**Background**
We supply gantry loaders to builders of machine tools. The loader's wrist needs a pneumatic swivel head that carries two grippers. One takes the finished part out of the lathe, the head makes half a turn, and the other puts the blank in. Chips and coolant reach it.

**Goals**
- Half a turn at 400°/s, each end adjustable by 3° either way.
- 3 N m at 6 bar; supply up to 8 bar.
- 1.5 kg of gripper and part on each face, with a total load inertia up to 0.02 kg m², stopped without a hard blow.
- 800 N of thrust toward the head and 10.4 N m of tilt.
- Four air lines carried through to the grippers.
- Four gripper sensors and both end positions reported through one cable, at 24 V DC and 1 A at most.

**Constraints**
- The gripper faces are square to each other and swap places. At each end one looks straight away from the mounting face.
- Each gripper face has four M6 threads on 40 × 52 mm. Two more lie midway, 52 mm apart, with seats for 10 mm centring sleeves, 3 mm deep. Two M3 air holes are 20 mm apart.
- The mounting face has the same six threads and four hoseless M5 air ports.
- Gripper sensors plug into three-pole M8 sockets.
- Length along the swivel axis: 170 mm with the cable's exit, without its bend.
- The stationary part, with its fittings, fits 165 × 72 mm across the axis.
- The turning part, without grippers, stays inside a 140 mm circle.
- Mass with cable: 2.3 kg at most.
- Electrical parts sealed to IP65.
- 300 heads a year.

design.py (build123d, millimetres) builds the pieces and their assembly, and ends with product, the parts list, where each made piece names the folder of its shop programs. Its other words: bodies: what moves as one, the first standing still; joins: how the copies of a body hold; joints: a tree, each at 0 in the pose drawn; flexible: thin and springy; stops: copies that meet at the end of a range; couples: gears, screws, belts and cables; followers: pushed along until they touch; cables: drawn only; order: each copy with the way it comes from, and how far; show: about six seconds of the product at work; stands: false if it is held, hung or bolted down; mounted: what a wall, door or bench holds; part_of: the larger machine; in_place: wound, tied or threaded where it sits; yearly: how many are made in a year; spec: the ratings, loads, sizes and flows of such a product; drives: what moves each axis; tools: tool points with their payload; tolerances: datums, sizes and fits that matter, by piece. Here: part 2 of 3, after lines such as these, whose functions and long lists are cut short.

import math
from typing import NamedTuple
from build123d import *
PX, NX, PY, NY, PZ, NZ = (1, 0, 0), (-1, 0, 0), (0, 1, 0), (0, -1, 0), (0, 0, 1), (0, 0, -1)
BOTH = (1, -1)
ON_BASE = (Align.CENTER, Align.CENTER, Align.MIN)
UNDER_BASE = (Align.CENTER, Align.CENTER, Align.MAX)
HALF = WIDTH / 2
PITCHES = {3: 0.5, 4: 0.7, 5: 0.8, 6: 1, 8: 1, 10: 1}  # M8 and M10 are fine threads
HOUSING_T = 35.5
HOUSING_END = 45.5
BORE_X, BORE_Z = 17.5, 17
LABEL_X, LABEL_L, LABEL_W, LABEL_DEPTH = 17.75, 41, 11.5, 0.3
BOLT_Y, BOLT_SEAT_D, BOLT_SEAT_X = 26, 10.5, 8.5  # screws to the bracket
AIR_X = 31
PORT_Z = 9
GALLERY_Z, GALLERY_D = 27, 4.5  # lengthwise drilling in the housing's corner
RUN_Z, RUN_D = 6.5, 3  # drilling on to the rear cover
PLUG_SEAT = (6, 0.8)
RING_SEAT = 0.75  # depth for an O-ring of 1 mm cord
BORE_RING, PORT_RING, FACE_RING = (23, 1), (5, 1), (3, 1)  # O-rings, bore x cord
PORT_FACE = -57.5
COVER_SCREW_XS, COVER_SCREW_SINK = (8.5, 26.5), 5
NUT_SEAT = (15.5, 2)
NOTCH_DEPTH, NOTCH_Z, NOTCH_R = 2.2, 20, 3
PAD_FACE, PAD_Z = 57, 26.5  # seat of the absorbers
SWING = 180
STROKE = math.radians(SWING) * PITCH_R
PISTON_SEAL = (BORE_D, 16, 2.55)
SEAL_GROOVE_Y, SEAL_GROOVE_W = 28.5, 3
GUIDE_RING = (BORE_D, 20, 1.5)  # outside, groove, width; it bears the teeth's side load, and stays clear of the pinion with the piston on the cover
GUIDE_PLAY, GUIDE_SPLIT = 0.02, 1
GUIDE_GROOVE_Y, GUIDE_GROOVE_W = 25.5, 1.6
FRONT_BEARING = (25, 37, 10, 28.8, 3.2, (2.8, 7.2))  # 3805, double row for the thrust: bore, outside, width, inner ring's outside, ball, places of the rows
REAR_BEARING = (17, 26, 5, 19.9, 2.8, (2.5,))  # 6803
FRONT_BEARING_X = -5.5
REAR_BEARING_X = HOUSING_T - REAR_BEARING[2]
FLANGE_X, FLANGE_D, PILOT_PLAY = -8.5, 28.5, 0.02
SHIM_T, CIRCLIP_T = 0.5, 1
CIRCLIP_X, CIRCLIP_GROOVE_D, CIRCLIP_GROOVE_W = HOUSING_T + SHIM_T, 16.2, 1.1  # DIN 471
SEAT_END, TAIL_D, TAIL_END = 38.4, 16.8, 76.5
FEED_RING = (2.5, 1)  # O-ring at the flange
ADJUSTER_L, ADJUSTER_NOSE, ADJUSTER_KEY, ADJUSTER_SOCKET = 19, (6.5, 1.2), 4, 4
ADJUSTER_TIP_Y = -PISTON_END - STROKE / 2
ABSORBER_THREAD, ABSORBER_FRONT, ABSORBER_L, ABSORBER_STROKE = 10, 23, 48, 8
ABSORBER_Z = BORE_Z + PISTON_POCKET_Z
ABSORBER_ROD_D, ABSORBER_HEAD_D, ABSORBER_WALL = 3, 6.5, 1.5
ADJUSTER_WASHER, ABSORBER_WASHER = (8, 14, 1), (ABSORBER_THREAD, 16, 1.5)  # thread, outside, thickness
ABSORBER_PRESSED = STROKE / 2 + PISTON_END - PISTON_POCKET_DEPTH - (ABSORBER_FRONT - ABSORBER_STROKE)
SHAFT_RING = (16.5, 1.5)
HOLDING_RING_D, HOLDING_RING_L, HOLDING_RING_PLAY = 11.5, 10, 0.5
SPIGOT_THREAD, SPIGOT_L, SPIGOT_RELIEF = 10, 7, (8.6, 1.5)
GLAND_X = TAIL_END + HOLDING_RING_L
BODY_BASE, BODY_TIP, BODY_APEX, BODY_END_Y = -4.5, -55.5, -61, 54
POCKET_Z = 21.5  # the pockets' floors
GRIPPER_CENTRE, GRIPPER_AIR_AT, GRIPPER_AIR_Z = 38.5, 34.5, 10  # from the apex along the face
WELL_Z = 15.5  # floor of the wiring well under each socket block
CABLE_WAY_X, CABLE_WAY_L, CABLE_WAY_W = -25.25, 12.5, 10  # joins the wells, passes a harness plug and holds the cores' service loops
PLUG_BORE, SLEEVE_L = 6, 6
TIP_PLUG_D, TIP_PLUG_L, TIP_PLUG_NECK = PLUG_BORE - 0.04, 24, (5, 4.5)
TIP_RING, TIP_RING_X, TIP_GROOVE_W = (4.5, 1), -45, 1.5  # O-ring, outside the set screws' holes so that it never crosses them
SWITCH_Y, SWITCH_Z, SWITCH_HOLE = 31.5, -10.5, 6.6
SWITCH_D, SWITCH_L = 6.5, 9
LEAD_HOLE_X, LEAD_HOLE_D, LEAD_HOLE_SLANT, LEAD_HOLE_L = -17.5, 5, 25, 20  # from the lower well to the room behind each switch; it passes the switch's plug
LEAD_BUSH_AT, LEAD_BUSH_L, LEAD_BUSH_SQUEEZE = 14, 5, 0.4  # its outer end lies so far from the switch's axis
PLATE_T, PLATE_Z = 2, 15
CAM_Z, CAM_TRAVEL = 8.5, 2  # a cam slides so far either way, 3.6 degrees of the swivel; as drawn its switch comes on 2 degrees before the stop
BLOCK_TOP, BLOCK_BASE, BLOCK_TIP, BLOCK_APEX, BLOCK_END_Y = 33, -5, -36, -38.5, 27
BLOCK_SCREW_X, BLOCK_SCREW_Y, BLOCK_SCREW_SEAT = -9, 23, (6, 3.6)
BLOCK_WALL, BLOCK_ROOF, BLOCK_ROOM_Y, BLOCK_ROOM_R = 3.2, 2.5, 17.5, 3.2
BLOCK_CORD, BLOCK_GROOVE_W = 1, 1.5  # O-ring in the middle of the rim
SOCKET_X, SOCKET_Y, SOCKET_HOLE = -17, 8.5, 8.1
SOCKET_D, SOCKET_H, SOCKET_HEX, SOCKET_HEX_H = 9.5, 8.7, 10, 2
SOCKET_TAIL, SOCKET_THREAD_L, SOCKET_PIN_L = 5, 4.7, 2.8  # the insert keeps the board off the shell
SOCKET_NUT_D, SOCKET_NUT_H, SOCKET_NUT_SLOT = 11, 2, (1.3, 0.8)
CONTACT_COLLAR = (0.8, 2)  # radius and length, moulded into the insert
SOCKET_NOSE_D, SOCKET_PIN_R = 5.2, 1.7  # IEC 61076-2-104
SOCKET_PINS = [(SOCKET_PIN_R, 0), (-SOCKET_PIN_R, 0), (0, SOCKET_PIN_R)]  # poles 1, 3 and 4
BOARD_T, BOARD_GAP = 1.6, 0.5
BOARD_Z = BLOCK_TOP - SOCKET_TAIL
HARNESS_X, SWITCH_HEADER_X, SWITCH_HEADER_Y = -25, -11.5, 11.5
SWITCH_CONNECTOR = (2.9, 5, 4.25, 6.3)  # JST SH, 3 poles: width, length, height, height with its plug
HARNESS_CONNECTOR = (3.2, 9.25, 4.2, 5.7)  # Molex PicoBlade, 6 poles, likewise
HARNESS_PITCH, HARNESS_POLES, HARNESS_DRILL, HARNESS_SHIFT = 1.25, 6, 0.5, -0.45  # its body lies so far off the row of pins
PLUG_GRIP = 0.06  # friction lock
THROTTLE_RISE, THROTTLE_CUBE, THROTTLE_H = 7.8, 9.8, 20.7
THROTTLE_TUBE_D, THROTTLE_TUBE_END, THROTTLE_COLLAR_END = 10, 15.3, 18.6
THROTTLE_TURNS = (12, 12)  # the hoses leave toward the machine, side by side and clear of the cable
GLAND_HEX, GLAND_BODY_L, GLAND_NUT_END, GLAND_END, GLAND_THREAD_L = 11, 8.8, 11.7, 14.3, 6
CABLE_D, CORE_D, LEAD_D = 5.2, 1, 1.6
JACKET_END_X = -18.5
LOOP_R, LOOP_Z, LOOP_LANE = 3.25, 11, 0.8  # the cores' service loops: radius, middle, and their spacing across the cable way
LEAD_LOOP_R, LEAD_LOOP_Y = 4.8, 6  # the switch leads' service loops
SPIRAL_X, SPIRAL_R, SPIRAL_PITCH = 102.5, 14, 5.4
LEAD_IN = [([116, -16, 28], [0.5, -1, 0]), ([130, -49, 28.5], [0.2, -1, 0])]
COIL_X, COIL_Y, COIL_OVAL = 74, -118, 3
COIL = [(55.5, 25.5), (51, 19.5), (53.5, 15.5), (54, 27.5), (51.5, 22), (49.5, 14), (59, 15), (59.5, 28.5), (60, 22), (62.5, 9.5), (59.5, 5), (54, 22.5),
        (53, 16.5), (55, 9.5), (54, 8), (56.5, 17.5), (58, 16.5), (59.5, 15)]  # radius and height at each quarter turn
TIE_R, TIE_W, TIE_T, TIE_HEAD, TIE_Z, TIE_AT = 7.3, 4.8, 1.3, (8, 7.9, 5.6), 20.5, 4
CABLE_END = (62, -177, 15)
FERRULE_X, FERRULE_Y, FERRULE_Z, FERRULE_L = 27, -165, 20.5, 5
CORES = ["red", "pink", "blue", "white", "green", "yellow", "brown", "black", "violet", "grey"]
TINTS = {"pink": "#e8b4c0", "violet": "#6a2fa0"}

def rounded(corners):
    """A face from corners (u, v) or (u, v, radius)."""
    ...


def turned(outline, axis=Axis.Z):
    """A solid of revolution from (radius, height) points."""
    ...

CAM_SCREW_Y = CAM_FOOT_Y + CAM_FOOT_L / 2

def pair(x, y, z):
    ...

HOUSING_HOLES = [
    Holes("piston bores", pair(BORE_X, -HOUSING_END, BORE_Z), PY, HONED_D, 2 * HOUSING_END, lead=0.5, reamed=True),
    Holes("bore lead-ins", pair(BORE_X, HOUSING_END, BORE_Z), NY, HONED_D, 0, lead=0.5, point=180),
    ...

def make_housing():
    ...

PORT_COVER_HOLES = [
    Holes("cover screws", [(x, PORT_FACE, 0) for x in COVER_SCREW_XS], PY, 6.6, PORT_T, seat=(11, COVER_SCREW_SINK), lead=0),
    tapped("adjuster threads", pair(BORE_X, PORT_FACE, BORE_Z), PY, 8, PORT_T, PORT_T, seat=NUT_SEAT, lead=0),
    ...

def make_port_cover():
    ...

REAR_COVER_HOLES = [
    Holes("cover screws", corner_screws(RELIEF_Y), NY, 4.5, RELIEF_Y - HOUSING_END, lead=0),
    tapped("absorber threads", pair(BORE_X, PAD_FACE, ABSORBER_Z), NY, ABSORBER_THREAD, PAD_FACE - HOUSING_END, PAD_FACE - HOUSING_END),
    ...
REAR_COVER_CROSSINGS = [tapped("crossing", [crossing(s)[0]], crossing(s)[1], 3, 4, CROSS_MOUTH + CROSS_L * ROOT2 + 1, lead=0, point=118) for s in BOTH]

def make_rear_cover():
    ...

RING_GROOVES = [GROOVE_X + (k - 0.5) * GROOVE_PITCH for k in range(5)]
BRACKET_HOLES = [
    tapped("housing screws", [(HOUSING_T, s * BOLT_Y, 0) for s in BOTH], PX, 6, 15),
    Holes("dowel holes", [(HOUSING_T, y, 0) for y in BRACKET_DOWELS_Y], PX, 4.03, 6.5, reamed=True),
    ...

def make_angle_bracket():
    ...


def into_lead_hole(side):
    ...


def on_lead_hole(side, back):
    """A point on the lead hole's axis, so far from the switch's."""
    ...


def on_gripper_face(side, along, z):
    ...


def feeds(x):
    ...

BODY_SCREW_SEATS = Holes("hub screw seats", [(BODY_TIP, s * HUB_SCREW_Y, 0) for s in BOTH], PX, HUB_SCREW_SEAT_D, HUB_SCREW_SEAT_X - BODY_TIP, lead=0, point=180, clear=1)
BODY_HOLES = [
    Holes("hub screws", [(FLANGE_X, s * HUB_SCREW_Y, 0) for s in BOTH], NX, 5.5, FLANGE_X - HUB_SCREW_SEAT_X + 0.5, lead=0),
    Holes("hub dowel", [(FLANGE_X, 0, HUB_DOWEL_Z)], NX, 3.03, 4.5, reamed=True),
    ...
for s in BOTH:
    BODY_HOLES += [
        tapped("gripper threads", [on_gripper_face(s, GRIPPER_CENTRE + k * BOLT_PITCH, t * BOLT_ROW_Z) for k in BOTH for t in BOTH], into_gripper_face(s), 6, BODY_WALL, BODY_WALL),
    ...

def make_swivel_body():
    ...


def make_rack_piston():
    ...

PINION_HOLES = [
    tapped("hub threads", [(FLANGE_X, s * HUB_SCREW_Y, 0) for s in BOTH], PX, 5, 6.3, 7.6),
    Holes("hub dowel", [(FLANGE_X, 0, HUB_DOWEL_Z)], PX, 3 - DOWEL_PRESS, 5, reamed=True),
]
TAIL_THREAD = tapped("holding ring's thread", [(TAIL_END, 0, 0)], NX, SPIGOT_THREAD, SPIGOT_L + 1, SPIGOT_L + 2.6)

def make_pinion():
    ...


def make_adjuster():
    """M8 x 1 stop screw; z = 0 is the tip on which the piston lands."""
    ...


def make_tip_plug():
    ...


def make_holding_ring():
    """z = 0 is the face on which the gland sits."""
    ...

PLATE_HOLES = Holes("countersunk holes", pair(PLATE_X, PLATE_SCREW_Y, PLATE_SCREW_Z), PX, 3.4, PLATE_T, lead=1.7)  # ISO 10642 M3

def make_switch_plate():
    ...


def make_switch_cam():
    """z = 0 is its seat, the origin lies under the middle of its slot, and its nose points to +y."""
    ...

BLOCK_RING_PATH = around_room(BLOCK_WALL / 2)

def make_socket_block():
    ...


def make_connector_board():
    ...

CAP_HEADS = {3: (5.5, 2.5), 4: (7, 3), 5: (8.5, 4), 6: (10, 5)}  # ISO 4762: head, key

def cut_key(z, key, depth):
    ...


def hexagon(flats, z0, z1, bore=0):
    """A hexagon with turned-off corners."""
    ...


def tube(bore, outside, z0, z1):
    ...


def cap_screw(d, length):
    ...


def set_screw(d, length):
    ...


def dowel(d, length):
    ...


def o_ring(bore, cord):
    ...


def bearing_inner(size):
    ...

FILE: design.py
def bearing_outer(size):
    bore, outside, width, land, ball, rows = size
    inside, r = land / 2 + 0.22, outside / 2
    with BuildPart() as ring:
        add(turned([(inside, 0), (r - 0.3, 0), (r, 0.3), (r, width - 0.3), (r - 0.3, width), (inside, width)]))
        with Locations(*[(0, 0, z) for z in rows]):
            Torus((bore + outside) / 4, ball / 2)
    return ring.part


def make_bracket_screw():
    return cap_screw(6, 40)


def make_port_cover_screw():
    return cap_screw(6, 16)


def make_rear_cover_screw():
    return cap_screw(4, 12)


def make_hub_screw():
    return cap_screw(5, 35)


BLOCK_SCREW_L = 14


def make_block_screw():
    """ISO 14579, with a hexalobular socket T10."""
    head = CAP_HEADS[3][0] / 2
    with BuildPart() as screw:
        add(turned([(0, -BLOCK_SCREW_L), (1.15, -BLOCK_SCREW_L), (1.5, 0.35 - BLOCK_SCREW_L), (1.5, 0), (head, 0), (head, 2.7), (head - 0.3, 3), (0, 3)]))
        with BuildSketch(Plane.XY.offset(3)) as socket:
            Circle(1.4)
            with PolarLocations(1.5, 6, start_angle=30):
                Circle(0.5, mode=Mode.SUBTRACT)
            fillet(socket.vertices(), 0.15)
        extrude(amount=-1.3, mode=Mode.SUBTRACT)
    return screw.part


def countersunk_screw(length):
    with BuildPart() as screw:
        add(turned([(0, -length), (1.2, -length), (1.5, 0.3 - length), (1.5, -1.86), (3.36, 0), (0, 0)]))
        cut_key(0, 2, 1.3)
    return screw.part


def make_plate_screw():
    return countersunk_screw(8)


def make_cam_screw():
    return countersunk_screw(6)


def make_large_drilling_plug():
    return set_screw(4, 3)


def make_small_drilling_plug():
    return set_screw(3, 3)


def make_plug_set_screw():
    return set_screw(4, 8)


def make_switch_set_screw():
    return set_screw(3, 6)


def make_small_dowel():
    return dowel(3, 8)


def make_large_dowel():
    return dowel(4, 12)


def make_bore_ring():
    return o_ring(*BORE_RING)


def make_port_ring():
    return o_ring(*PORT_RING)


def make_face_ring():
    return o_ring(*FACE_RING)


def make_feed_ring():
    return o_ring(*FEED_RING)


def make_tip_ring():
    return o_ring(*TIP_RING)


def make_block_ring():
    """A round O-ring, as it lies in the block's groove."""
    path = rounded(BLOCK_RING_PATH).wire()
    with BuildPart() as ring:
        with BuildSketch(Plane(path @ 0, z_dir=path % 0)):
            Circle(BLOCK_CORD / 2)
        sweep(path=path)
    return ring.part


def make_guide_ring():
    """Split, so that it springs over the piston's end."""
    bore, groove, width = GUIDE_RING
    with BuildPart() as ring:
        add(tube(groove, bore - GUIDE_PLAY, -width / 2, width / 2))
        with Locations((groove / 2, 0, 0)):
            Box(bore - groove + 2, GUIDE_SPLIT, 3 * width, rotation=(45, 0, 0), mode=Mode.SUBTRACT)
    return ring.part


def make_shaft_ring():
    return o_ring(*SHAFT_RING)


def make_piston_seal():
    bore, groove, width = PISTON_SEAL
    with BuildPart() as seal:
        with BuildSketch(Plane.XZ):  # free, its lip stands 0.4 over the bore
            with Locations(((bore / 2 + 0.4 + groove / 2) / 2, 0)):
                SlotOverall(bore / 2 + 0.4 - groove / 2, width)
        revolve(axis=Axis.Z)
    return seal.part


def make_front_bearing_inner():
    return bearing_inner(FRONT_BEARING)


def make_front_bearing_outer():
    return bearing_outer(FRONT_BEARING)


def make_rear_bearing_inner():
    return bearing_inner(REAR_BEARING)


def make_rear_bearing_outer():
    return bearing_outer(REAR_BEARING)


def make_shim():
    return tube(REAR_BEARING[0] + 0.1, 20, 0, SHIM_T)


def make_circlip():
    inner, lug, back, wide, gap, hole = CIRCLIP_GROOVE_D / 2, 3.8, 2.3, 3.4, 3.3, 1.7  # DIN 471, 17 x 1
    eye = gap / 2 + wide / 2
    with BuildPart() as ring:
        with BuildSketch() as flat:
            with Locations((0, 0.2 * back)):
                Circle(inner + 0.8 * back)
            with Locations((-eye, -0.6 * inner), (eye, -0.6 * inner)):
                Rectangle(wide, inner + lug, align=(Align.CENTER, Align.MAX))
            Circle(inner + lug, mode=Mode.INTERSECT)
            Circle(inner, mode=Mode.SUBTRACT)
            Rectangle(gap, inner + 2 * lug, align=(Align.CENTER, Align.MAX), mode=Mode.SUBTRACT)
            fillet(flat.vertices(), 0.15 * back)
            with Locations(*[(s * eye, -math.sqrt((inner + lug - hole) ** 2 - eye**2)) for s in BOTH]):
                Circle(hole / 2, mode=Mode.SUBTRACT)
        extrude(amount=CIRCLIP_T)
    return ring.part


def make_locknut():
    return hexagon(13, 0, 4, bore=8)


def make_absorber_locknut():
    return hexagon(16, 0, 5, bore=ABSORBER_THREAD)


def thread_washer(d, outside, t):
    return tube(d + 2.6, outside, 0, t)


def thread_washer_lip(d, _, t):
    """Free, the lip stands into the thread and over both faces of the washer."""
    r = d / 2
    return turned([(r - 0.25, 0.3), (r + 0.2, -0.15), (r + 0.8, -0.15), (r + 1.29, 0), (r + 1.29, t), (r + 0.8, t + 0.15), (r + 0.2, t + 0.15), (r - 0.25, t - 0.3)])


def make_sealing_washer():
    return thread_washer(*ADJUSTER_WASHER)


def make_sealing_washer_lip():
    return thread_washer_lip(*ADJUSTER_WASHER)


def make_absorber_washer():
    return thread_washer(*ABSORBER_WASHER)


def make_absorber_washer_lip():
    return thread_washer_lip(*ABSORBER_WASHER)


def make_absorber():
    """M10 x 1 cartridge; z = 0 is its front, and the plunger stands out to -z."""
    r, rod, room, end = ABSORBER_THREAD / 2, ABSORBER_ROD_D / 2 + 0.03, ABSORBER_HEAD_D / 2 + 0.03, 2 * ABSORBER_WALL + ABSORBER_STROKE
    with BuildPart() as body:
        add(turned([(rod, 0), (r - 0.6, 0), (r, 0.6), (r, ABSORBER_L - 0.6), (r - 0.6, ABSORBER_L), (0, ABSORBER_L), (0, end), (room, end), (room, ABSORBER_WALL), (rod, ABSORBER_WALL)]))
        with Locations((0, 0, ABSORBER_L)):
            Box(2 * ABSORBER_THREAD, 1.2, 1.5, align=UNDER_BASE, mode=Mode.SUBTRACT)
    return body.part


def make_absorber_plunger():
    rod, head = ABSORBER_ROD_D / 2, ABSORBER_HEAD_D / 2
    return turned([(0, -ABSORBER_STROKE), (rod, -ABSORBER_STROKE), (rod, ABSORBER_WALL), (head, ABSORBER_WALL), (head, 2 * ABSORBER_WALL), (0, 2 * ABSORBER_WALL)])


RING_GROOVE = [(2.5, 0), (2.25, 0), (2.25, RING_SEAT), (3.55, RING_SEAT), (3.55, 0)]  # under the collar of an M5 fitting


def make_port_plug():
    with BuildPart() as plug:
        add(turned([(0, -4), (2, -4), (2.5, -3.5), *RING_GROOVE, (4, 0), (4, 2.2), (3.7, 2.5), (1.7, 2.5), (1.2, 2), (0, 2)]))
        cut_key(2.5, 2.5, 2.8)
    return plug.part


def make_throttle_screw():
    """Hollow screw of the banjo throttle, with the needle's housing on top; z = 0 is the port face."""
    under, top = THROTTLE_RISE - THROTTLE_CUBE / 2, THROTTLE_RISE + THROTTLE_CUBE / 2
    with BuildPart() as screw:
        add(turned([(1.1, -4), (2.1, -4), (2.5, -3.6), *RING_GROOVE, (4, 0), (4, under), (2.75, under), (2.75, top), (3.3, top), (3.3, THROTTLE_H - 2.4), (3.5, THROTTLE_H - 2.2),
                    (3.5, THROTTLE_H - 1.2), (2.8, THROTTLE_H - 1), (2.8, THROTTLE_H - 0.3), (2.5, THROTTLE_H), (1.85, THROTTLE_H), (1.85, THROTTLE_H - 1.5), (1.6, THROTTLE_H - 1.5),
                    (1.6, THROTTLE_H - 0.2), (0, THROTTLE_H - 0.2), (0, THROTTLE_RISE), (0.3, THROTTLE_RISE), (0.8, THROTTLE_RISE + 2), (1.1, THROTTLE_RISE + 2)]))
        add(hexagon(8, top, top + 2.5))
        with Locations((0, 0, THROTTLE_H)):  # the needle's slot
            Box(3.4, 0.6, 1.1, align=UNDER_BASE, rotation=(0, 0, 45), mode=Mode.SUBTRACT)
        with Locations((0, 0, THROTTLE_RISE)):
            Cylinder(1.1, 6, rotation=(0, 90, 0), mode=Mode.SUBTRACT)
    return screw.part


def make_throttle_elbow():
    """Banjo with the push-in end for 6 mm hose toward -x."""
    with BuildPart() as elbow:
        with Locations((0, 0, THROTTLE_RISE)):
            Box(THROTTLE_CUBE, THROTTLE_CUBE, THROTTLE_CUBE)
            Sphere(0.67 * THROTTLE_CUBE, mode=Mode.INTERSECT)
            r = THROTTLE_TUBE_D / 2
            add(turned([(0, -4), (3.8, -4), (3.8, -5.2), (r - 0.6, -5.4), (r, -6.2), (r, -THROTTLE_TUBE_END), (4.03, -THROTTLE_TUBE_END), (4.03, 2 - THROTTLE_TUBE_END),
                        (4.45, 2 - THROTTLE_TUBE_END), (4.45, 3 - THROTTLE_TUBE_END), (3, 3 - THROTTLE_TUBE_END), (3, -6.5), (0, -6.5)], Axis.X))
            Cylinder(2.77, 2 * THROTTLE_CUBE, mode=Mode.SUBTRACT)
            Cylinder(1.25, 8, rotation=(0, -90, 0), align=ON_BASE, mode=Mode.SUBTRACT)
    return elbow.part


def make_throttle_collar():
    end, r = -THROTTLE_COLLAR_END, THROTTLE_TUBE_D / 2
    with BuildPart() as collar:
        with Locations((0, 0, THROTTLE_RISE)):
            add(turned([(3.05, 3 - THROTTLE_TUBE_END), (4.4, 3 - THROTTLE_TUBE_END), (4.4, 2.05 - THROTTLE_TUBE_END), (4, 2.05 - THROTTLE_TUBE_END),
                        (4, end + 1.7), (r, end + 1.7), (r, end + 0.3), (r - 0.3, end), (3.5, end), (3.05, end + 0.5)], Axis.X))
    return collar.part


def make_gland():
    with BuildPart() as gland:
        add(turned([(2.8, -GLAND_THREAD_L), (3.5, -GLAND_THREAD_L), (4, 0.5 - GLAND_THREAD_L), (4, 0), (4.9, 0), (4.9, GLAND_NUT_END), (5.25, GLAND_NUT_END), (5.25, GLAND_END - 0.9),
                    (4.4, GLAND_END), (3.4, GLAND_END), (3.4, GLAND_BODY_L), (2.8, GLAND_BODY_L)]))
        add(hexagon(GLAND_HEX, 0, GLAND_BODY_L, bore=8))
        add(hexagon(GLAND_HEX, GLAND_BODY_L + 0.3, GLAND_NUT_END, bore=8))
    return gland.part


def make_gland_seal():
    return tube(CABLE_D, 6.8, GLAND_BODY_L, GLAND_END)


def make_cable_sleeve():
    return tube(CABLE_D, PLUG_BORE + 0.2, 0, SLEEVE_L)


def make_lead_bush():
    """Slit along one side, so that it clips onto the finished lead; the hole squeezes the slit shut."""
    return tube(LEAD_D, LEAD_HOLE_D + LEAD_BUSH_SQUEEZE, 0, LEAD_BUSH_L)


def make_socket_shell():
    """M8 flange socket; z = 0 is the panel's face."""
    r = SOCKET_D / 2
    with BuildPart() as shell:
        add(turned([(3, -SOCKET_THREAD_L), (4, -SOCKET_THREAD_L), (4, 0), (r, 0), (r, SOCKET_H - 0.2), (r - 0.2, SOCKET_H), (4.2, SOCKET_H), (4, SOCKET_H - 0.3), (4, SOCKET_HEX_H), (3, SOCKET_HEX_H),
                    (3, 1), (3.3, 1), (3.3, 0), (3, 0)]))
        add(hexagon(SOCKET_HEX, 0, SOCKET_HEX_H, bore=8))
    return shell.part


def make_socket_insert():
    with BuildPart() as insert:
        add(turned([(0, -SOCKET_TAIL), (3, -SOCKET_TAIL), (3, 0), (3.3, 0), (3.3, 1), (3, 1), (3, SOCKET_HEX_H),
                    (SOCKET_NOSE_D / 2, SOCKET_HEX_H), (SOCKET_NOSE_D / 2, SOCKET_H - 1.2), (0, SOCKET_H - 1.2)]))
        with Locations(*SOCKET_PINS):
            Cylinder(0.5, 3 * SOCKET_H, mode=Mode.SUBTRACT)
            Cylinder(*CONTACT_COLLAR, align=UNDER_BASE, mode=Mode.SUBTRACT)
    return insert.part


def make_socket_contacts():
    with BuildPart() as contacts:
        with BuildSketch(Plane.XY.offset(-SOCKET_TAIL - SOCKET_PIN_L)):
            with Locations(*SOCKET_PINS):
                Circle(0.5)
        extrude(amount=SOCKET_TAIL + SOCKET_PIN_L + 1)
        with Locations(*SOCKET_PINS):
            Cylinder(*CONTACT_COLLAR, align=UNDER_BASE)
    return contacts.part


def make_socket_nut():
    """Slotted ring nut: a tubular key of its own diameter reaches it beside the block's wall."""
    with BuildPart() as nut:
        add(tube(8, SOCKET_NUT_D, 0, SOCKET_NUT_H))
        Box(2 * SOCKET_NUT_D, *SOCKET_NUT_SLOT, align=ON_BASE, mode=Mode.SUBTRACT)
    return nut.part


def header(width, length, height, _):
    with BuildPart() as body:
        Box(width, length, height, align=ON_BASE)
        with Locations((0, 0, 1.3)):
            Box(width - 0.9, length - 1, height, align=ON_BASE, mode=Mode.SUBTRACT)
        with Locations((width / 2 - 0.55, 0, 1.3)):  # key
            Box(0.6, 0.6, height - 1.3, align=ON_BASE)
    return body.part


def plug(width, length, _, top):
    with BuildPart() as body:
        with Locations((0, 0, 1.3)):
            Box(width - 0.9, length - 1 + PLUG_GRIP, top - 1.3, align=ON_BASE)
        with Locations((width / 2 - 0.55, 0, 0)):
            Box(0.7, 0.7, top, align=ON_BASE, mode=Mode.SUBTRACT)
    return body.part


def make_harness_header():
    with BuildPart() as body:
        add(header(*HARNESS_CONNECTOR))
        with Locations((-HARNESS_SHIFT, 0, 0)), GridLocations(1, HARNESS_PITCH, 1, HARNESS_POLES):  # solder tails
            Cylinder(HARNESS_DRILL / 2 - 0.05, 2.3, align=UNDER_BASE)
    return body.part


def make_harness_plug():
    return plug(*HARNESS_CONNECTOR)


def make_switch_header():
    return header(*SWITCH_CONNECTOR)


def make_switch_plug():
    return plug(*SWITCH_CONNECTOR)


def make_proximity_switch():
    """Smooth barrel whose lead leaves along its axis; z = 0 is the sensing face."""
    r = SWITCH_D / 2
    return turned([(0, 0), (r - 0.3, 0), (r, 0.3), (r, SWITCH_L), (0, SWITCH_L)])


def make_label():
    with BuildPart() as label:
        with BuildSketch():
            SlotOverall(LABEL_L - 0.3, LABEL_W - 0.3, rotation=90)
        extrude(amount=LABEL_DEPTH - 0.1)
    return label.part


def make_cable_tie():
    r, (length, width, height) = TIE_R, TIE_HEAD
    with BuildPart() as tie:
        with Locations((-r - TIE_T / 2, 0, -r - height / 2)):
            Box(length, width, height)
            fillet(tie.edges().filter_by(Axis.Z), length / 5)
            fillet(tie.faces().sort_by(Axis.Z)[0].edges(), TIE_T / 3)
            Box(TIE_T * 2, TIE_W + 0.6, height, mode=Mode.SUBTRACT)  # the slot for the tail
            Box(TIE_T, TIE_W, height)  # the tail, cut flush
        with BuildSketch(Plane.XZ):  # the strap
            Circle(r + TIE_T)
            with Locations((-(r + TIE_T) / 2, -(r + TIE_T) / 2)):
                Rectangle(r + TIE_T, r + TIE_T)
            Circle(r, mode=Mode.SUBTRACT)
            with Locations((-r / 2, -r / 2)):
                Rectangle(r, r, mode=Mode.SUBTRACT)
        extrude(amount=TIE_W / 2, both=True)
    return tie.part


def make_ferrule():
    return turned([(0, 1), (CORE_D / 2, 1), (CORE_D / 2, 0), (0.75, 0), (0.75, 1.2), (0.6, 1.6), (0.6, FERRULE_L), (0, FERRULE_L)])


# ---------------------------------------------------------------- places

AXIS_HEIGHT = BLOCK_TOP + SOCKET_H


def world(p):
    x, y, z = p
    return [x, y, z + AXIS_HEIGHT]


def at(p, z=PZ, turn=0):
    """The place of a piece whose own z axis points along z."""
    return Plane(world(p), x_dir=PX if not z[0] else PY if not z[1] else PZ, z_dir=z).location * Rot(0, 0, turn)


def sunk(holes, depth):
    """Places of plugs or screws whose heads look out of these holes."""
    return [at([a + b * depth for a, b in zip(p, h.into)], tuple(-v for v in h.into)) for h in holes for p in h.at]


def named(holes, name):
    return [h for h in holes if h.name == name]


def coil_place(quarters):
    k = int(quarters)
    (r0, z0), (r1, z1), t = COIL[k], COIL[k + 1], math.sin(math.pi / 2 * (quarters - k)) ** 2
    a = math.radians(-90 * quarters)
    r = r0 + (r1 - r0) * t + COIL_OVAL * math.sin(2 * a)
    return Vector(COIL_X + r * math.cos(a), COIL_Y + r * math.sin(a), z0 + (z1 - z0) * t)


def coil_point(quarters):
    """A point of the coiled cable, and its direction."""
    return list(coil_place(quarters)), list((coil_place(quarters + 0.01) - coil_place(quarters)).normalized())


def spiral_point(turns):
    a = 2 * math.pi * turns
    return world((SPIRAL_X + SPIRAL_PITCH * (turns - 0.25), SPIRAL_R * (math.cos(a) - 1), -SPIRAL_R * math.sin(a))), [SPIRAL_PITCH / (2 * math.pi * SPIRAL_R), -math.sin(a), -math.cos(a)]


def ferrule_point(k):
    return [FERRULE_X - 0.25 * k + 0.8 * (k % 2), FERRULE_Y - 0.6 * k + 2.3 * (k % 2), FERRULE_Z - 1.15 * k - 1.2 * (k % 2)]


HEAD = Pos(0, 0, AXIS_HEIGHT)
BLOCKS = [HEAD, HEAD * Rot(180, 0, 0)]
BOARDS = [b * Pos(0, 0, BOARD_Z) * Rot(180, 0, 0) for b in BLOCKS]
SOCKETS = [b * Pos(SOCKET_X, s * SOCKET_Y, BLOCK_TOP) for b in BLOCKS for s in BOTH]
HARNESS_HEADERS = [b * Pos(HARNESS_X + HARNESS_SHIFT, 0, BOARD_T) for b in BOARDS]
SWITCH_HEADERS = [b * Pos(SWITCH_HEADER_X, s * SWITCH_HEADER_Y, BOARD_T) for b in BOARDS for s in BOTH]
PISTONS = [HEAD * Pos(BORE_X, s * STROKE / 2, s * BORE_Z) * Rot(0, 90 - 90 * s, 0) for s in BOTH]
THROTTLES = [at((AIR_X, PORT_FACE, s * PORT_Z), NY, 180 + turn) for s, turn in zip(BOTH, THROTTLE_TURNS)]
WASHERS = [at(p, NY) for p in pair(BORE_X, PORT_FACE + NUT_SEAT[1], BORE_Z)]
ABSORBER_WASHERS = [at(p, PY) for p in pair(BORE_X, PAD_FACE, ABSORBER_Z)]
CAMS = [Plane(world(p), x_dir=PZ, z_dir=NX).location for p in pair(NOTCH_DEPTH, CAM_SCREW_Y, CAM_Z)]
PORT_PLUGS = sunk(named(BRACKET_HOLES, "side ports"), 0)
NUT_TURNS = (27, 20)

if __name__ == "__main__":
    rack_piston, piston_seal, adjuster, socket_block, board = make_rack_piston(), make_piston_seal(), make_adjuster(), make_socket_block(), make_connector_board()
    small_plug, large_plug, small_dowel, large_dowel = make_small_drilling_plug(), make_large_drilling_plug(), make_small_dowel(), make_large_dowel()
    bore_ring, port_ring, face_ring, shaft_ring = make_bore_ring(), make_port_ring(), make_face_ring(), make_shaft_ring()
    locknut, washer, washer_lip, absorber, plunger = make_locknut(), make_sealing_washer(), make_sealing_washer_lip(), make_absorber(), make_absorber_plunger()

    throttle_screw, throttle_elbow, throttle_collar, port_plug = make_throttle_screw(), make_throttle_elbow(), make_throttle_collar(), make_port_plug()
    shell, insert, contacts, socket_nut, ferrule = make_socket_shell(), make_socket_insert(), make_socket_contacts(), make_socket_nut(), make_ferrule()
    assembly = Compound(children=[
        HEAD * make_angle_bracket(),  # Angle bracket-1
        HEAD * make_housing(),  # Housing-1
        HEAD * make_port_cover(),  # Port cover-1
        HEAD * make_rear_cover(),  # Rear cover-1
        HEAD * make_switch_plate(),  # Switch plate-1
        *[place * make_switch_cam() for place in CAMS],  # Switch cam
        HEAD * make_pinion(),  # Pinion-1
        HEAD * make_swivel_body(),  # Swivel body-1
        *[place * rack_piston for place in PISTONS],  # Rack piston
        *[place * Pos(0, s * SEAL_GROOVE_Y, 0) * Rot(90, 0, 0) * piston_seal for place in PISTONS for s in BOTH],  # Piston seal
        *[place * Pos(0, s * GUIDE_GROOVE_Y, 0) * Rot(90, 0, 0) * make_guide_ring() for place in PISTONS for s in BOTH],  # Guide ring
        at((FRONT_BEARING_X, 0, 0), PX) * make_front_bearing_outer(),  # Front bearing outer-1
        at((FRONT_BEARING_X, 0, 0), PX) * make_front_bearing_inner(),  # Front bearing inner-1
        at((REAR_BEARING_X, 0, 0), PX) * make_rear_bearing_outer(),  # Rear bearing outer-1
        at((REAR_BEARING_X, 0, 0), PX) * make_rear_bearing_inner(),  # Rear bearing inner-1
        at((HOUSING_T, 0, 0), PX) * make_shim(),  # Shim-1
        at((CIRCLIP_X, 0, 0), PX) * make_circlip(),  # Retaining ring-1
        *[at((x, 0, 0), PX) * shaft_ring for x in RING_GROOVES],  # Shaft O-ring
        *[at(p, PY) * bore_ring for s in (-1, 1) for p in pair(BORE_X, s * (HOUSING_END + RING_SEAT / 2), BORE_Z)],  # Bore O-ring
        *[at(p, PY) * port_ring for p in pair(AIR_X, -HOUSING_END - RING_SEAT / 2, GALLERY_Z)],  # Port O-ring
        *[place * Pos(0, 0, RING_SEAT / 2) * port_ring for place in THROTTLES + PORT_PLUGS],  # Port O-ring
        *[at(p, PY) * face_ring for p in pair(AIR_X, HOUSING_END + RING_SEAT / 2, RUN_Z)],  # Face O-ring
        *[at(p, PX) * make_feed_ring() for p in feeds(FLANGE_X - RING_SEAT / 2)],  # Feed O-ring
        *[place * small_dowel for place in sunk(named(HOUSING_HOLES, "port cover dowels") + named(HOUSING_HOLES, "rear cover dowels") + named(PINION_HOLES, "hub dowel"), 4.4)],  # Small dowel
        *[place * large_dowel for place in sunk(named(HOUSING_HOLES, "bracket dowels"), 6.4)],  # Large dowel
        *[place * large_plug for place in sunk(named(HOUSING_HOLES, "drilling plug") + named(PORT_COVER_HOLES, "riser"), PLUG_SEAT[1])],  # Large drilling plug
        *[place * small_plug for place in sunk(named(PORT_COVER_HOLES, "cross feeds") + REAR_COVER_CROSSINGS, 0)],  # Small drilling plug
        *[place * small_plug for place in sunk(named(BRACKET_HOLES, "groove drillings"), 0.6) + sunk(named(BODY_HOLES, "air risers"), 0.2)],  # Small drilling plug
        *[place * make_bracket_screw() for place in sunk(named(HOUSING_HOLES, "bracket screws"), BOLT_SEAT_X)],  # Bracket screw
        *[place * make_port_cover_screw() for place in sunk(named(PORT_COVER_HOLES, "cover screws"), COVER_SCREW_SINK)],  # Port cover screw
        *[place * make_rear_cover_screw() for place in sunk(named(REAR_COVER_HOLES, "cover screws"), 0)],  # Rear cover screw
        *[place * make_plate_screw() for place in sunk([PLATE_HOLES], 0.04)],  # Plate screw
        *[place * Pos(0, 0, PLATE_T - 0.04) * make_cam_screw() for place in CAMS],  # Cam screw
        *[place * make_hub_screw() for place in sunk([BODY_SCREW_SEATS], BODY_SCREW_SEATS.depth)],  # Hub screw
        *[at(p, NY) * adjuster for p in pair(BORE_X, ADJUSTER_TIP_Y, BORE_Z)],  # Adjuster
        *[at(p, PY) * absorber for p in pair(BORE_X, ABSORBER_FRONT, ABSORBER_Z)],  # Shock absorber
        *[at((BORE_X, ABSORBER_FRONT + ABSORBER_PRESSED * (s > 0), s * ABSORBER_Z), PY) * plunger for s in BOTH],  # Absorber plunger
        *[place * washer for place in WASHERS],  # Sealing washer
        *[place * washer_lip for place in WASHERS],  # Sealing washer lip
        *[place * Pos(0, 0, ADJUSTER_WASHER[2]) * Rot(0, 0, turn) * locknut for place, turn in zip(WASHERS, NUT_TURNS)],  # Locknut
        *[place * make_absorber_washer() for place in ABSORBER_WASHERS],  # Absorber washer
        *[place * make_absorber_washer_lip() for place in ABSORBER_WASHERS],  # Absorber washer lip
        *[place * Pos(0, 0, ABSORBER_WASHER[2]) * make_absorber_locknut() for place in ABSORBER_WASHERS],  # Absorber locknut
        *[place * throttle_screw for place in THROTTLES],  # Throttle screw
        *[place * throttle_elbow for place in THROTTLES],  # Throttle elbow
        *[place * throttle_collar for place in THROTTLES],  # Throttle collar
        *[place * port_plug for place in PORT_PLUGS],  # Port plug
        at((GLAND_X, 0, 0), PX) * make_holding_ring(),  # Holding ring-1
        at((GLAND_X, 0, 0), PX) * make_gland(),  # Cable gland-1
        at((GLAND_X, 0, 0), PX) * make_gland_seal(),  # Gland seal-1
        at((JACKET_END_X, 0, 0), PX) * make_cable_sleeve(),  # Cable sleeve-1
        at((BODY_TIP, 0, 0), NX) * make_tip_plug(),  # Tip plug-1
        at((TIP_RING_X, 0, 0), PX) * make_tip_ring(),  # Tip O-ring-1
        *[place * make_plug_set_screw() for place in sunk(named(BODY_HOLES, "plug lock thread"), POCKET_Z - TIP_PLUG_NECK[0] / 2 - 8)],  # Plug set screw
        *[place * make_proximity_switch() for place in [at((BODY_BASE, s * SWITCH_Y, SWITCH_Z), NX) for s in BOTH]],  # Proximity switch
        *[place * make_switch_set_screw() for place in sunk(named(BODY_HOLES, "switch lock threads"), POCKET_Z + SWITCH_Z - SWITCH_D / 2 - 6)],  # Switch set screw
        *[at(on_lead_hole(s, LEAD_BUSH_AT), into_lead_hole(s)) * make_lead_bush() for s in BOTH],  # Lead bush
        *[place * socket_block for place in BLOCKS],  # Socket block
        *[place * Pos(0, 0, POCKET_Z + RING_SEAT / 2) * make_block_ring() for place in BLOCKS],  # Block O-ring
        *[b * Pos(BLOCK_SCREW_X, s * BLOCK_SCREW_Y, BLOCK_TOP - BLOCK_SCREW_SEAT[1]) * make_block_screw() for b in BLOCKS for s in BOTH],  # Block screw
        *[place * shell for place in SOCKETS],  # Socket shell
        *[place * insert for place in SOCKETS],  # Socket insert
        *[place * contacts for place in SOCKETS],  # Socket contacts
        *[place * Pos(0, 0, -BLOCK_ROOF - SOCKET_NUT_H) * socket_nut for place in SOCKETS],  # Socket nut
        *[place * board for place in BOARDS],  # Connector board
        *[place * make_harness_header() for place in HARNESS_HEADERS],  # Harness header
        *[place * make_harness_plug() for place in HARNESS_HEADERS],  # Harness plug
        *[place * make_switch_header() for place in SWITCH_HEADERS],  # Switch header
        *[place * make_switch_plug() for place in SWITCH_HEADERS[2:]],  # Switch plug
        at((LABEL_X, 0, HALF - LABEL_DEPTH)) * make_label(),  # Label-1
        Pos(COIL_X, COIL_Y, TIE_Z) * Rot(0, 0, TIE_AT) * Pos(COIL[0][0], 0, 0) * Rot(0, -45, 0) * make_cable_tie(),  # Cable tie-1
        *[Pos(*ferrule_point(k)) * Rot(0, -90, 0) * ferrule for k in range(len(CORES))],  # Ferrule
    ])


# ---------------------------------------------------------------- product

def copies(name, *numbers):
    """Copies 1 to n, or m to n."""
    return [f"{name}-{k}" for k in range(numbers[0] if len(numbers) > 1 else 1, numbers[-1] + 1)]


def thread(d, z0, z1, male=True, pitch=None):
    return {"male": male, "d": d, "pitch": pitch or PITCHES[d], "from": [0, 0, z0], "to": [0, 0, z1]}


def planned(holes):
    return [{"male": False, "d": h.thread, "pitch": PITCHES[h.thread], "from": list(p), "to": [a + b * h.thread_depth for a, b in zip(p, h.into)]} for h in holes for p in h.at]


def put(what, way, travel, **more):
    return {"put": what if isinstance(what, list) else [what], "from": list(way), "travel": travel, **more}


def each(names, ways, travel):
    return [put(name, way, travel) for name, way in zip(names, ways)]


def first(*names):
    return {"put": list(names)}


def out_of(holes):
    return [tuple(-v for v in h.into) for h in holes for _ in h.at]


def piston_steps(k, ahead):
    """No seal crosses the pinion's window: the piston goes in with its trailing seal alone, until the empty groove stands out at the far end.
    That groove takes its seal there, and the piston is pushed back flush with the housing's end, which times it."""
    leading, trailing = (2 * k - 1, 2 * k)[::ahead[1]]
    behind = (0, -ahead[1], 0)
    return [{"group": f"piston {k}", "steps": [first(f"Rack piston-{k}"), put(f"Guide ring-{leading}", ahead, 10), put(f"Guide ring-{trailing}", behind, 10),
                                               put(f"Piston seal-{trailing}", behind, 8)]},
            put(f"@piston {k}", behind, 95), put(f"Piston seal-{leading}", ahead, 8)]


def block_steps(k, up):
    """A socket block with its sockets and board, built aside. Its plugs are pushed home while it is held 25 mm off the swivel body, on their service loops."""
    sockets, down = (2 * k - 1, 2 * k), (0, 0, -up[2])
    return [{"group": f"block {k}", "steps": [
        first(f"Socket block-{k}"),
        *[put([f"Socket shell-{n}", f"Socket insert-{n}", f"Socket contacts-{n}"], up, 12) for n in sockets],
        put(copies("Socket nut", *sockets), down, 15),
        {"group": f"board {k}", "steps": [first(f"Connector board-{k}"), put([f"Harness header-{k}", *copies("Switch header", *sockets)], down, 8)]},
        put(f"@board {k}", down, 15), put(f"Block O-ring-{k}", down, 5),
        put([f"Harness plug-{k}"] + copies("Switch plug", 2) * (k == 2), down, 10)]},
        put(f"@block {k}", up, 25), put(copies("Block screw", *sockets), up, 22)]


def on_body(*points):
    return [["swivel body", world(p), list(way)] for p, way in points]


def inner_core(k, count, side, colour):
    """From the jacket's end along the cable way, away from its board, and back in a loop to a pole of the harness plug: 30 mm of slack."""
    pole, plug_z = k - (count - 1) / 2, BOARD_Z - BOARD_T - HARNESS_CONNECTOR[3]
    y, up, down = LOOP_LANE * (2 * pole + math.copysign(0.5, pole) * side), (0, 0, side), (0, 0, -side)
    near, far = CABLE_WAY_X + LOOP_R, CABLE_WAY_X - LOOP_R
    return {"d": CORE_D, "finish": f"{TINTS.get(colour, colour)} plastic", "through": on_body(
        ((JACKET_END_X, 0.5 * y, -side * 0.7), NX), ((near, y, -side * LOOP_Z / 2), down), ((near, y, -side * LOOP_Z), down), ((CABLE_WAY_X, y, -side * (LOOP_Z + LOOP_R)), NX),
        ((far, y, -side * LOOP_Z), up), ((far, y, side * LOOP_Z), up), ((HARNESS_X, pole * HARNESS_PITCH, side * plug_z), up))}


def outer_core(k, colour):
    a = 2 * math.pi * k / len(CORES)
    start, end = [CABLE_END[0], CABLE_END[1] + 1.8 * math.sin(a), CABLE_END[2] + 1.8 * math.cos(a)], ferrule_point(k)
    return {"d": CORE_D, "finish": f"{TINTS.get(colour, colour)} plastic", "through": [["frame", start, [-1, 0.1, 0]], ["frame", [end[0] - 1, *end[1:]], list(NX)]]}


def switch_lead(side):
    """From the switch through its bush, and in a loop round the lower well to its plug: 25 mm of slack."""
    out, plug_z = [-v for v in into_lead_hole(side)], BOARD_T + SWITCH_CONNECTOR[3] - BOARD_Z
    back, floor = BODY_BASE - SWITCH_L, -WELL_Z - LEAD_D / 2 - 0.1
    return {"d": LEAD_D, "finish": "black rubber", "through": on_body(
        ((back, side * SWITCH_Y, SWITCH_Z), NX), ((back - LEAD_LOOP_R, *on_lead_hole(side, LEAD_LOOP_R)[1:]), out),
        (on_lead_hole(side, LEAD_BUSH_AT - LEAD_BUSH_L), out), (on_lead_hole(side, LEAD_BUSH_AT + 1), out),
        ((SWITCH_HEADER_X - 2 * LEAD_LOOP_R, side * LEAD_LOOP_Y, plug_z), (0, -side, 0)),
        ((SWITCH_HEADER_X - LEAD_LOOP_R, side * (LEAD_LOOP_Y - LEAD_LOOP_R), (plug_z + floor) / 2), (1, 0, 0.35)),
        ((SWITCH_HEADER_X, side * LEAD_LOOP_Y, floor), (0, side, 0)), ((SWITCH_HEADER_X, side * SWITCH_HEADER_Y, plug_z), NZ))}


ANODISED = {"material": "aluminium 6061-T6", "finish": "#5d5a48 anodised aluminium"}
NICKEL = {"material": "brass", "finish": "nickel"}
NBR = {"material": "rubber NBR", "finish": "black rubber"}
THROTTLE = "banjo one-way flow control valve M5, 6 mm push-in, exhaust throttled, 10 bar"
SOCKET = "flange socket M8 A, 3 poles, board pins, 60 V, 3 A, IP67"
# An absorber is pressed 7.1 of its 8 mm, and so takes 8.8 J. At 8 bar the drive gives it 4.3 J, and 0.02 kg m2 add 0.5 J at 400 degrees a second, 2 J at twice that.
ABSORBER = "high-energy hydraulic shock absorber M10x1, 8 mm stroke, 10 J, hard, for slow impacts, with return spring, for pressure chambers to 10 bar"
GLAND = "brass cable gland M8x1, cable 3.5 to 5.5 mm, IP68"
DOUBLE_ROW = "double-row angular contact ball bearing 3805-2RS, 25 x 37 x 10, sealed"
THREAD_SEAL = "thread sealing washer M8, 14 x 1, with a bonded nitrile lip that fills the thread"
ABSORBER_SEAL = "thread sealing washer M10, 16 x 1.5, with a bonded nitrile lip that fills the thread"
MM_PER_DEGREE = STROKE / SWING
PLUGGED = {"Housing-1": copies("Large drilling plug", 2), "Port cover-1": copies("Large drilling plug", 3, 4) + copies("Small drilling plug", 2),
           "Rear cover-1": copies("Small drilling plug", 3, 4), "Angle bracket-1": copies("Small drilling plug", 5, 8), "Swivel body-1": copies("Small drilling plug", 9, 12)}

product = {
    "name": "Pneumatic swivel head for two grippers",
    "yearly": 300,
    "pieces": {
        "Angle bracket": {"folder": "angle_bracket", **ANODISED},
        "Housing": {"folder": "housing", **ANODISED},
        "Port cover": {"folder": "port_cover", **ANODISED, "threads": planned(named(PORT_COVER_HOLES, "adjuster threads"))},
        "Rear cover": {"folder": "rear_cover", **ANODISED, "threads": planned(named(REAR_COVER_HOLES, "absorber threads"))},
        "Swivel body": {"folder": "swivel_body", **ANODISED},
        "Socket block": {"folder": "socket_block", "material": "aluminium 6061-T6", "finish": "#15151c anodised aluminium"},
        "Pinion": {"folder": "pinion", "material": "case-hardening steel 16MnCr5", "finish": "steel", "threads": planned([TAIL_THREAD])},
        "Rack piston": {"folder": "rack_piston", "material": "case-hardening steel 16MnCr5", "finish": "steel"},
        "Adjuster": {"folder": "adjuster", "material": "stainless steel 420", "finish": "stainless steel", "threads": [thread(8, ADJUSTER_NOSE[1], ADJUSTER_L)]},
        "Switch plate": {"folder": "switch_plate", "material": "steel C45", "finish": "#84837d matt nickel"},
        "Switch cam": {"folder": "switch_cam", "material": "steel C45", "finish": "#84837d matt nickel"},
        "Tip plug": {"folder": "tip_plug", "material": "aluminium 6061-T6", "finish": "aluminium"},
        "Holding ring": {"folder": "holding_ring", "material": "free-cutting steel 11SMnPb30", "finish": "blackened steel",
                         "threads": [thread(SPIGOT_THREAD, -HOLDING_RING_L - SPIGOT_L, -HOLDING_RING_L - SPIGOT_RELIEF[1])]},
        "Connector board": {"folder": "connector_board", "material": "FR4", "finish": "green"},
        # Both bearings are sealed (2RS), greased and of C3 clearance, of which the one tight ring takes 0.007 to 0.009; balls, cage and seals count to the outer ring
        "Front bearing outer": {"bought": DOUBLE_ROW, "material": "steel", "finish": "steel", "grams": 24},
        "Front bearing inner": {"bought": DOUBLE_ROW, "material": "steel", "finish": "steel", "grams": 9},
        "Rear bearing outer": {"bought": "BEARING 6803"},
        "Rear bearing inner": {"bought": "BEARING 6803"},
        "Shim": {"bought": "shim ring 17 x 20 x 0.5, steel", "material": "spring steel", "finish": "steel", "grams": 0.3},  # leaves 0.1 of end play; at assembly its thickness is picked to suit
        "Retaining ring": {"bought": "shaft circlip DIN 471 17 x 1, groove 16.2 x 1.1", "material": "spring steel", "finish": "blackened spring steel", "grams": 0.83},
        "Piston seal": {"bought": "pneumatic piston seal 22 x 16 x 2.55, NBR, double acting", **NBR, "grams": 0.5},
        "Guide ring": {"bought": "split piston guide ring 22 x 20 x 1.5, acetal", "material": "acetal", "finish": "white plastic", "grams": 0.2, "flexible": True},
        "Shaft O-ring": {"bought": "ORING 16.5x1.5", **NBR},
        "Bore O-ring": {"bought": "ORING 23x1", **NBR},
        "Port O-ring": {"bought": "ORING 5x1", **NBR},
        "Face O-ring": {"bought": "ORING 3x1", **NBR},
        "Feed O-ring": {"bought": "ORING 2.5x1", **NBR},
        "Tip O-ring": {"bought": "ORING 4.5x1", **NBR},
        "Block O-ring": {"bought": "O-ring 33 x 1, NBR, laid in a shaped groove", **NBR, "grams": 0.1},
        "Small dowel": {"bought": "ISO2338 3x8"},
        "Large dowel": {"bought": "ISO2338 4x12"},
        "Large drilling plug": {"bought": "ISO4026 M4x3", "finish": "stainless steel"},
        "Small drilling plug": {"bought": "ISO4026 M3x3", "finish": "stainless steel"},
        "Plug set screw": {"bought": "ISO4026 M4x8"},
        "Switch set screw": {"bought": "ISO4026 M3x6"},
        "Bracket screw": {"bought": "ISO4762 M6x40", "finish": "blackened steel"},
        "Port cover screw": {"bought": "ISO4762 M6x16", "finish": "blackened steel"},
        "Rear cover screw": {"bought": "ISO4762 M4x12", "finish": "zinc steel"},
        "Hub screw": {"bought": "ISO4762 M5x35", "finish": "blackened steel"},
        "Block screw": {"bought": "hexalobular socket cap screw ISO 14579 M3x14, A2", "material": "stainless steel", "finish": "stainless steel", "grams": 1.1,
                        "threads": [thread(3, 0, -BLOCK_SCREW_L)]},
        "Cam screw": {"bought": "ISO10642 M3x6", "finish": "stainless steel"},
        "Plate screw": {"bought": "ISO10642 M3x8", "finish": "stainless steel"},
        "Locknut": {"bought": "ISO4035 M8x1", "finish": "stainless steel"},
        "Sealing washer": {"bought": THREAD_SEAL, "material": "zinc steel", "finish": "zinc steel", "grams": 0.51},
        "Sealing washer lip": {"bought": THREAD_SEAL, **NBR, "grams": 0.04},
        "Absorber locknut": {"bought": "ISO4035 M10x1", "finish": "stainless steel"},
        "Absorber washer": {"bought": ABSORBER_SEAL, "material": "zinc steel", "finish": "zinc steel", "grams": 0.9},
        "Absorber washer lip": {"bought": ABSORBER_SEAL, **NBR, "grams": 0.08},
        "Shock absorber": {"bought": ABSORBER, "material": "steel", "finish": "blackened steel", "grams": 22, "threads": [thread(ABSORBER_THREAD, 0, ABSORBER_L)]},
        "Absorber plunger": {"bought": ABSORBER, "material": "stainless steel", "finish": "chrome", "grams": 0.9},
        "Throttle screw": {"bought": THROTTLE, **NICKEL, "grams": 5.5, "threads": [thread(5, 0, -4)]},
        "Throttle elbow": {"bought": THROTTLE, **NICKEL, "grams": 9},
        "Throttle collar": {"bought": THROTTLE, "material": "acetal", "finish": "#7f93ad plastic", "grams": 0.2},
        "Port plug": {"bought": "blanking plug M5 with O-ring groove, hexagon socket 2.5", **NICKEL, "grams": 1.5, "threads": [thread(5, 0, -4)]},
        "Cable gland": {"bought": GLAND, **NICKEL, "grams": 9, "threads": [thread(8, 0, -GLAND_THREAD_L)]},
        "Gland seal": {"bought": GLAND, **NBR, "grams": 0.1},
        "Cable sleeve": {"bought": "rubber cable sleeve 5 x 0.5 wall, 6 long", **NBR, "grams": 0.1},
        "Lead bush": {"bought": "slit rubber cable bush for a 5 mm hole and a 1.6 mm lead, 5 long", **NBR, "grams": 0.1},
        "Proximity switch": {"bought": "inductive proximity switch 6.5 mm, flush, 1.5 mm, PNP, 10 to 30 V, 200 mA, IP67", "material": "stainless steel", "finish": "stainless steel", "grams": 2},
        "Socket shell": {"bought": SOCKET, **NICKEL, "grams": 3, "threads": [thread(8, 0, -SOCKET_THREAD_L, pitch=0.5), thread(8, SOCKET_H, SOCKET_HEX_H, male=False)]},
        "Socket insert": {"bought": SOCKET, "material": "pa66", "finish": "black plastic", "grams": 0.4},
        "Socket contacts": {"bought": SOCKET, "material": "brass", "finish": "gold", "grams": 0.2},
        "Socket nut": {"bought": "slotted round panel nut M8x0.5, brass", **NICKEL, "grams": 0.7, "threads": [thread(8, 0, SOCKET_NUT_H, male=False, pitch=0.5)]},
        "Harness header": {"bought": "Molex PicoBlade header 53047-0610, 6 poles, 125 V, 1 A", "material": "pa66", "finish": "white plastic", "grams": 0.2},
        "Harness plug": {"bought": "Molex PicoBlade plug 51021-0600, 6 poles, 125 V, 1 A", "material": "pa66", "finish": "white plastic", "grams": 0.1},
        "Switch header": {"bought": "JST SH header BM03B-SRSS-TB, 3 poles, 50 V, 1 A", "material": "pa66", "finish": "white plastic", "grams": 0.06},
        "Switch plug": {"bought": "JST SH plug SHR-03V-S, 3 poles, 50 V, 1 A", "material": "pa66", "finish": "white plastic", "grams": 0.05},
        "Label": {"bought": "self-adhesive type label 41 x 11", "material": "PET", "finish": "#2f3f9f plastic", "grams": 0.1},
        "Cable tie": {"bought": "nylon tie for the coiled cable, 4.8 wide", "material": "pa66", "finish": "natural white nylon", "grams": 0.8},
        "Ferrule": {"bought": "wire end ferrule 0.14 mm2 x 5", "material": "copper", "finish": "tin", "grams": 0.03},
    },
    # What is set once and then locked (adjusters, absorbers, the throttles' elbows and needles, the position switches and their cams) stands fixed in its body
    "bodies": {
        "frame": ["Angle bracket-1", "Housing-1"],
        "swivel body": ["Swivel body-1", "Pinion-1", "Front bearing inner-1", "Rear bearing inner-1", "Shim-1", "Retaining ring-1", "Small dowel-5", "Tip plug-1", "Cable sleeve-1",
                        "Holding ring-1", "Cable gland-1", "Gland seal-1", "Tip O-ring-1", *copies("Feed O-ring", 4), *copies("Small drilling plug", 9, 12),
                        *[c for n in ("Hub screw", "Plug set screw", "Proximity switch", "Switch set screw", "Lead bush", "Socket block", "Block O-ring",
                                      "Connector board", "Harness header", "Harness plug", "Switch plug") for c in copies(n, 2)],
                        *[c for n in ("Block screw", "Socket shell", "Socket insert", "Socket contacts", "Socket nut", "Switch header") for c in copies(n, 4)]],
        "upper piston": ["Rack piston-1", *copies("Piston seal", 2), *copies("Guide ring", 2)],
        "lower piston": ["Rack piston-2", *copies("Piston seal", 3, 4), *copies("Guide ring", 3, 4)],
        "upper plunger": ["Absorber plunger-1"],
        "lower plunger": ["Absorber plunger-2"],
    },
    "joins": [
        ["Front bearing inner-1", "Pinion-1", "press"], ["Rear bearing outer-1", "Housing-1", "press"],
        *[[c, "Housing-1", "press"] for c in copies("Small dowel", 4) + copies("Large dowel", 2)],
        ["Small dowel-5", "Pinion-1", "press"],
        # Anaerobic compound locks the holding ring, and seals the sockets in their blocks and the threads of the drilling plugs and of the tip plug's set screws.
        ["Holding ring-1", "Pinion-1", "glue"],
        *[[f"Socket shell-{k}", f"Socket block-{(k + 1) // 2}", "glue"] for k in range(1, 5)],
        *[[c, "Swivel body-1", "glue"] for c in copies("Plug set screw", 2)],
        *[[c, piece, "glue"] for piece, plugs in PLUGGED.items() for c in plugs],
        ["Retaining ring-1", "Pinion-1", "snap"],
        *[[c, "Swivel body-1", "press"] for c in ["Cable sleeve-1"] + copies("Lead bush", 2)],
        ["Label-1", "Housing-1", "glue"],
        *[[f"{n}-{k}", f"Connector board-{(k + 1) // 2}", "solder"] for n in ("Socket contacts", "Switch header") for k in range(1, 5)],
        *[[f"Harness header-{k}", f"Connector board-{k}", "solder"] for k in (1, 2)],
        *[[f"Harness plug-{k}", f"Harness header-{k}", "press"] for k in (1, 2)],
        *[[f"Switch plug-{k}", f"Switch header-{k + 2}", "press"] for k in (1, 2)],
    ],
    # Each end of the swivel trims by 3 degrees either way, half a turn of its adjuster; the ranges are those of the middle setting
    "joints": [
        {"name": "swivel", "type": "hinge", "on": "frame", "moves": "swivel body", "at": world((0, 0, 0)), "axis": list(PX), "range": [0, SWING]},
        {"name": "upper piston", "type": "slide", "on": "frame", "moves": "upper piston", "at": world((BORE_X, 0, BORE_Z)), "axis": list(PY), "range": [-STROKE, 0]},
        {"name": "lower piston", "type": "slide", "on": "frame", "moves": "lower piston", "at": world((BORE_X, 0, -BORE_Z)), "axis": list(PY), "range": [0, STROKE]},
        *[{"name": f"{n} plunger", "type": "slide", "on": "frame", "moves": f"{n} plunger", "at": world((BORE_X, ABSORBER_FRONT, s * ABSORBER_Z)), "axis": list(PY),
           "range": [-ABSORBER_PRESSED * (s > 0), ABSORBER_STROKE - ABSORBER_PRESSED * (s > 0)]} for n, s in (("upper", 1), ("lower", -1))],
    ],
    "couples": [
        {"follows": "upper piston", "drive": "swivel", "ratio": -MM_PER_DEGREE, "between": ["Rack piston-1", "Pinion-1"]},
        {"follows": "lower piston", "drive": "swivel", "ratio": MM_PER_DEGREE, "between": ["Rack piston-2", "Pinion-1"]},
    ],
    "followers": [{"joint": f"{n} plunger", "between": [f"Absorber plunger-{k}", f"Rack piston-{k}"], "toward": -1} for k, n in ((1, "upper"), (2, "lower"))],
    "stops": [{"joint": "swivel", "at": 0, "between": ["Rack piston-2", "Adjuster-2"]}, {"joint": "swivel", "at": SWING, "between": ["Rack piston-1", "Adjuster-1"]}],
    # Two 22 mm pistons at 6 bar give 2 x 228 N x 9.6 mm = 4.4 N m; seals and teeth take about a quarter of it. Peak is at 8 bar.
    "drives": [{"joint": "swivel", "by": ["Housing-1", "Rack piston-1"], "rated": 3, "peak": 4.4, "speed": 400}],
    "tools": [{"on": "Swivel body-1", "at": world(on_gripper_face(s, GRIPPER_CENTRE, 0)), "payload_kg": 1.5} for s in (-1, 1)],
    # Air: 3 to 8 bar from the machine's 5/2 valve to the two throttles; its stop circuit vents or holds that valve. Gripper air 1 to 4 enters at the mounting face.
    # 24 V DC, 1 A at most, from the machine's controller, in the one cable of 10 x 0.14 mm2; all signals are PNP inputs of that controller.
    #   upper board: brown +24 V, blue 0 V, yellow and white the signals of sockets 3 and 4
    #   lower board: red +24 V, black 0 V, pink and green the signals of sockets 1 and 2, grey and violet those of the two position switches
    #   each position switch: a three-core lead to its plug on the lower board. Each board has a 0.35 A resettable fuse.
    # Both boards, both wells and the cable way are one sealed room: an O-ring under each block and on the tip plug, a sleeve on the jacket, a bush on each switch lead.
    # The gland grips the cable and turns with it, so nothing twists inside the head. The machine's first clamp stands 300 mm or more behind the spiral.
    "cables": [
        {"d": CABLE_D, "finish": "black rubber", "through": [
            ["swivel body", world((JACKET_END_X, 0, 0)), list(PX)], ["swivel body", world((FLANGE_X, 0, 0)), list(PX)],
            ["swivel body", world((TAIL_END, 0, 0)), list(PX)], ["swivel body", world((GLAND_X + GLAND_END - 1, 0, 0)), list(PX)],
            *[["frame", *spiral_point(k / 4)] for k in range(1, 9)],
            *[["frame", *point] for point in LEAD_IN],
            *[["frame", *coil_point(k / 3)] for k in range(3 * len(COIL) - 4)], ["frame", list(CABLE_END), [-1, 0.1, 0]]]},
        *[inner_core(k, 4, 1, colour) for k, colour in enumerate(("white", "blue", "brown", "yellow"))],
        *[inner_core(k, 6, -1, colour) for k, colour in enumerate(("grey", "pink", "red", "black", "green", "violet"))],
        *[outer_core(k, colour) for k, colour in enumerate(CORES)],
        *[switch_lead(s) for s in BOTH],
    ],
    # The harness comes with its plugs and sleeve on. Its free end goes down the cable way and out through the throat, which draws the sleeve into its seat,
    # and one plug drops through the cable way to the lower well. The free end is fed through the pinion as the wired swivel body goes on, and the gland follows over it.
    "order": [
        first("Housing-1"),
        *each(copies("Large drilling plug", 2), (PZ, NZ), 8),
        put(copies("Small dowel", 2), NY, 10), put(copies("Small dowel", 3, 4), PY, 10), put(copies("Large dowel", 2), PX, 12),
        *piston_steps(1, PY), *piston_steps(2, NY),
        put(["Rear bearing outer-1", "Rear bearing inner-1"], PX, 12),
        {"group": "pinion", "steps": [first("Pinion-1"), put("Small dowel-5", NX, 10), put(["Front bearing outer-1", "Front bearing inner-1"], PX, 86), put("Holding ring-1", PX, 12)]},
        # With both pistons flush, their racks held toward the axis and its dowel toward the label, the pinion slides in by hand, and can be drawn out again.
        put("@pinion", NX, 94),
        put("Shim-1", PX, 56), put("Retaining ring-1", PX, 56),

        {"group": "port cover", "steps": [first("Port cover-1"), *each(copies("Large drilling plug", 3, 4), (PZ, NZ), 8), put(copies("Small drilling plug", 2), PX, 8),
                                          put(copies("Bore O-ring", 2) + copies("Port O-ring", 2), PY, 5)]},
        put("@port cover", NY, 15), put(copies("Port cover screw", 2), NY, 25),
        {"group": "rear cover", "steps": [first("Rear cover-1"), *each(copies("Small drilling plug", 3, 4), out_of(REAR_COVER_CROSSINGS), 10),
                                          put(copies("Bore O-ring", 3, 4) + copies("Face O-ring", 2), NY, 5)]},
        put("@rear cover", PY, 15), put(copies("Rear cover screw", 4), PY, 22),
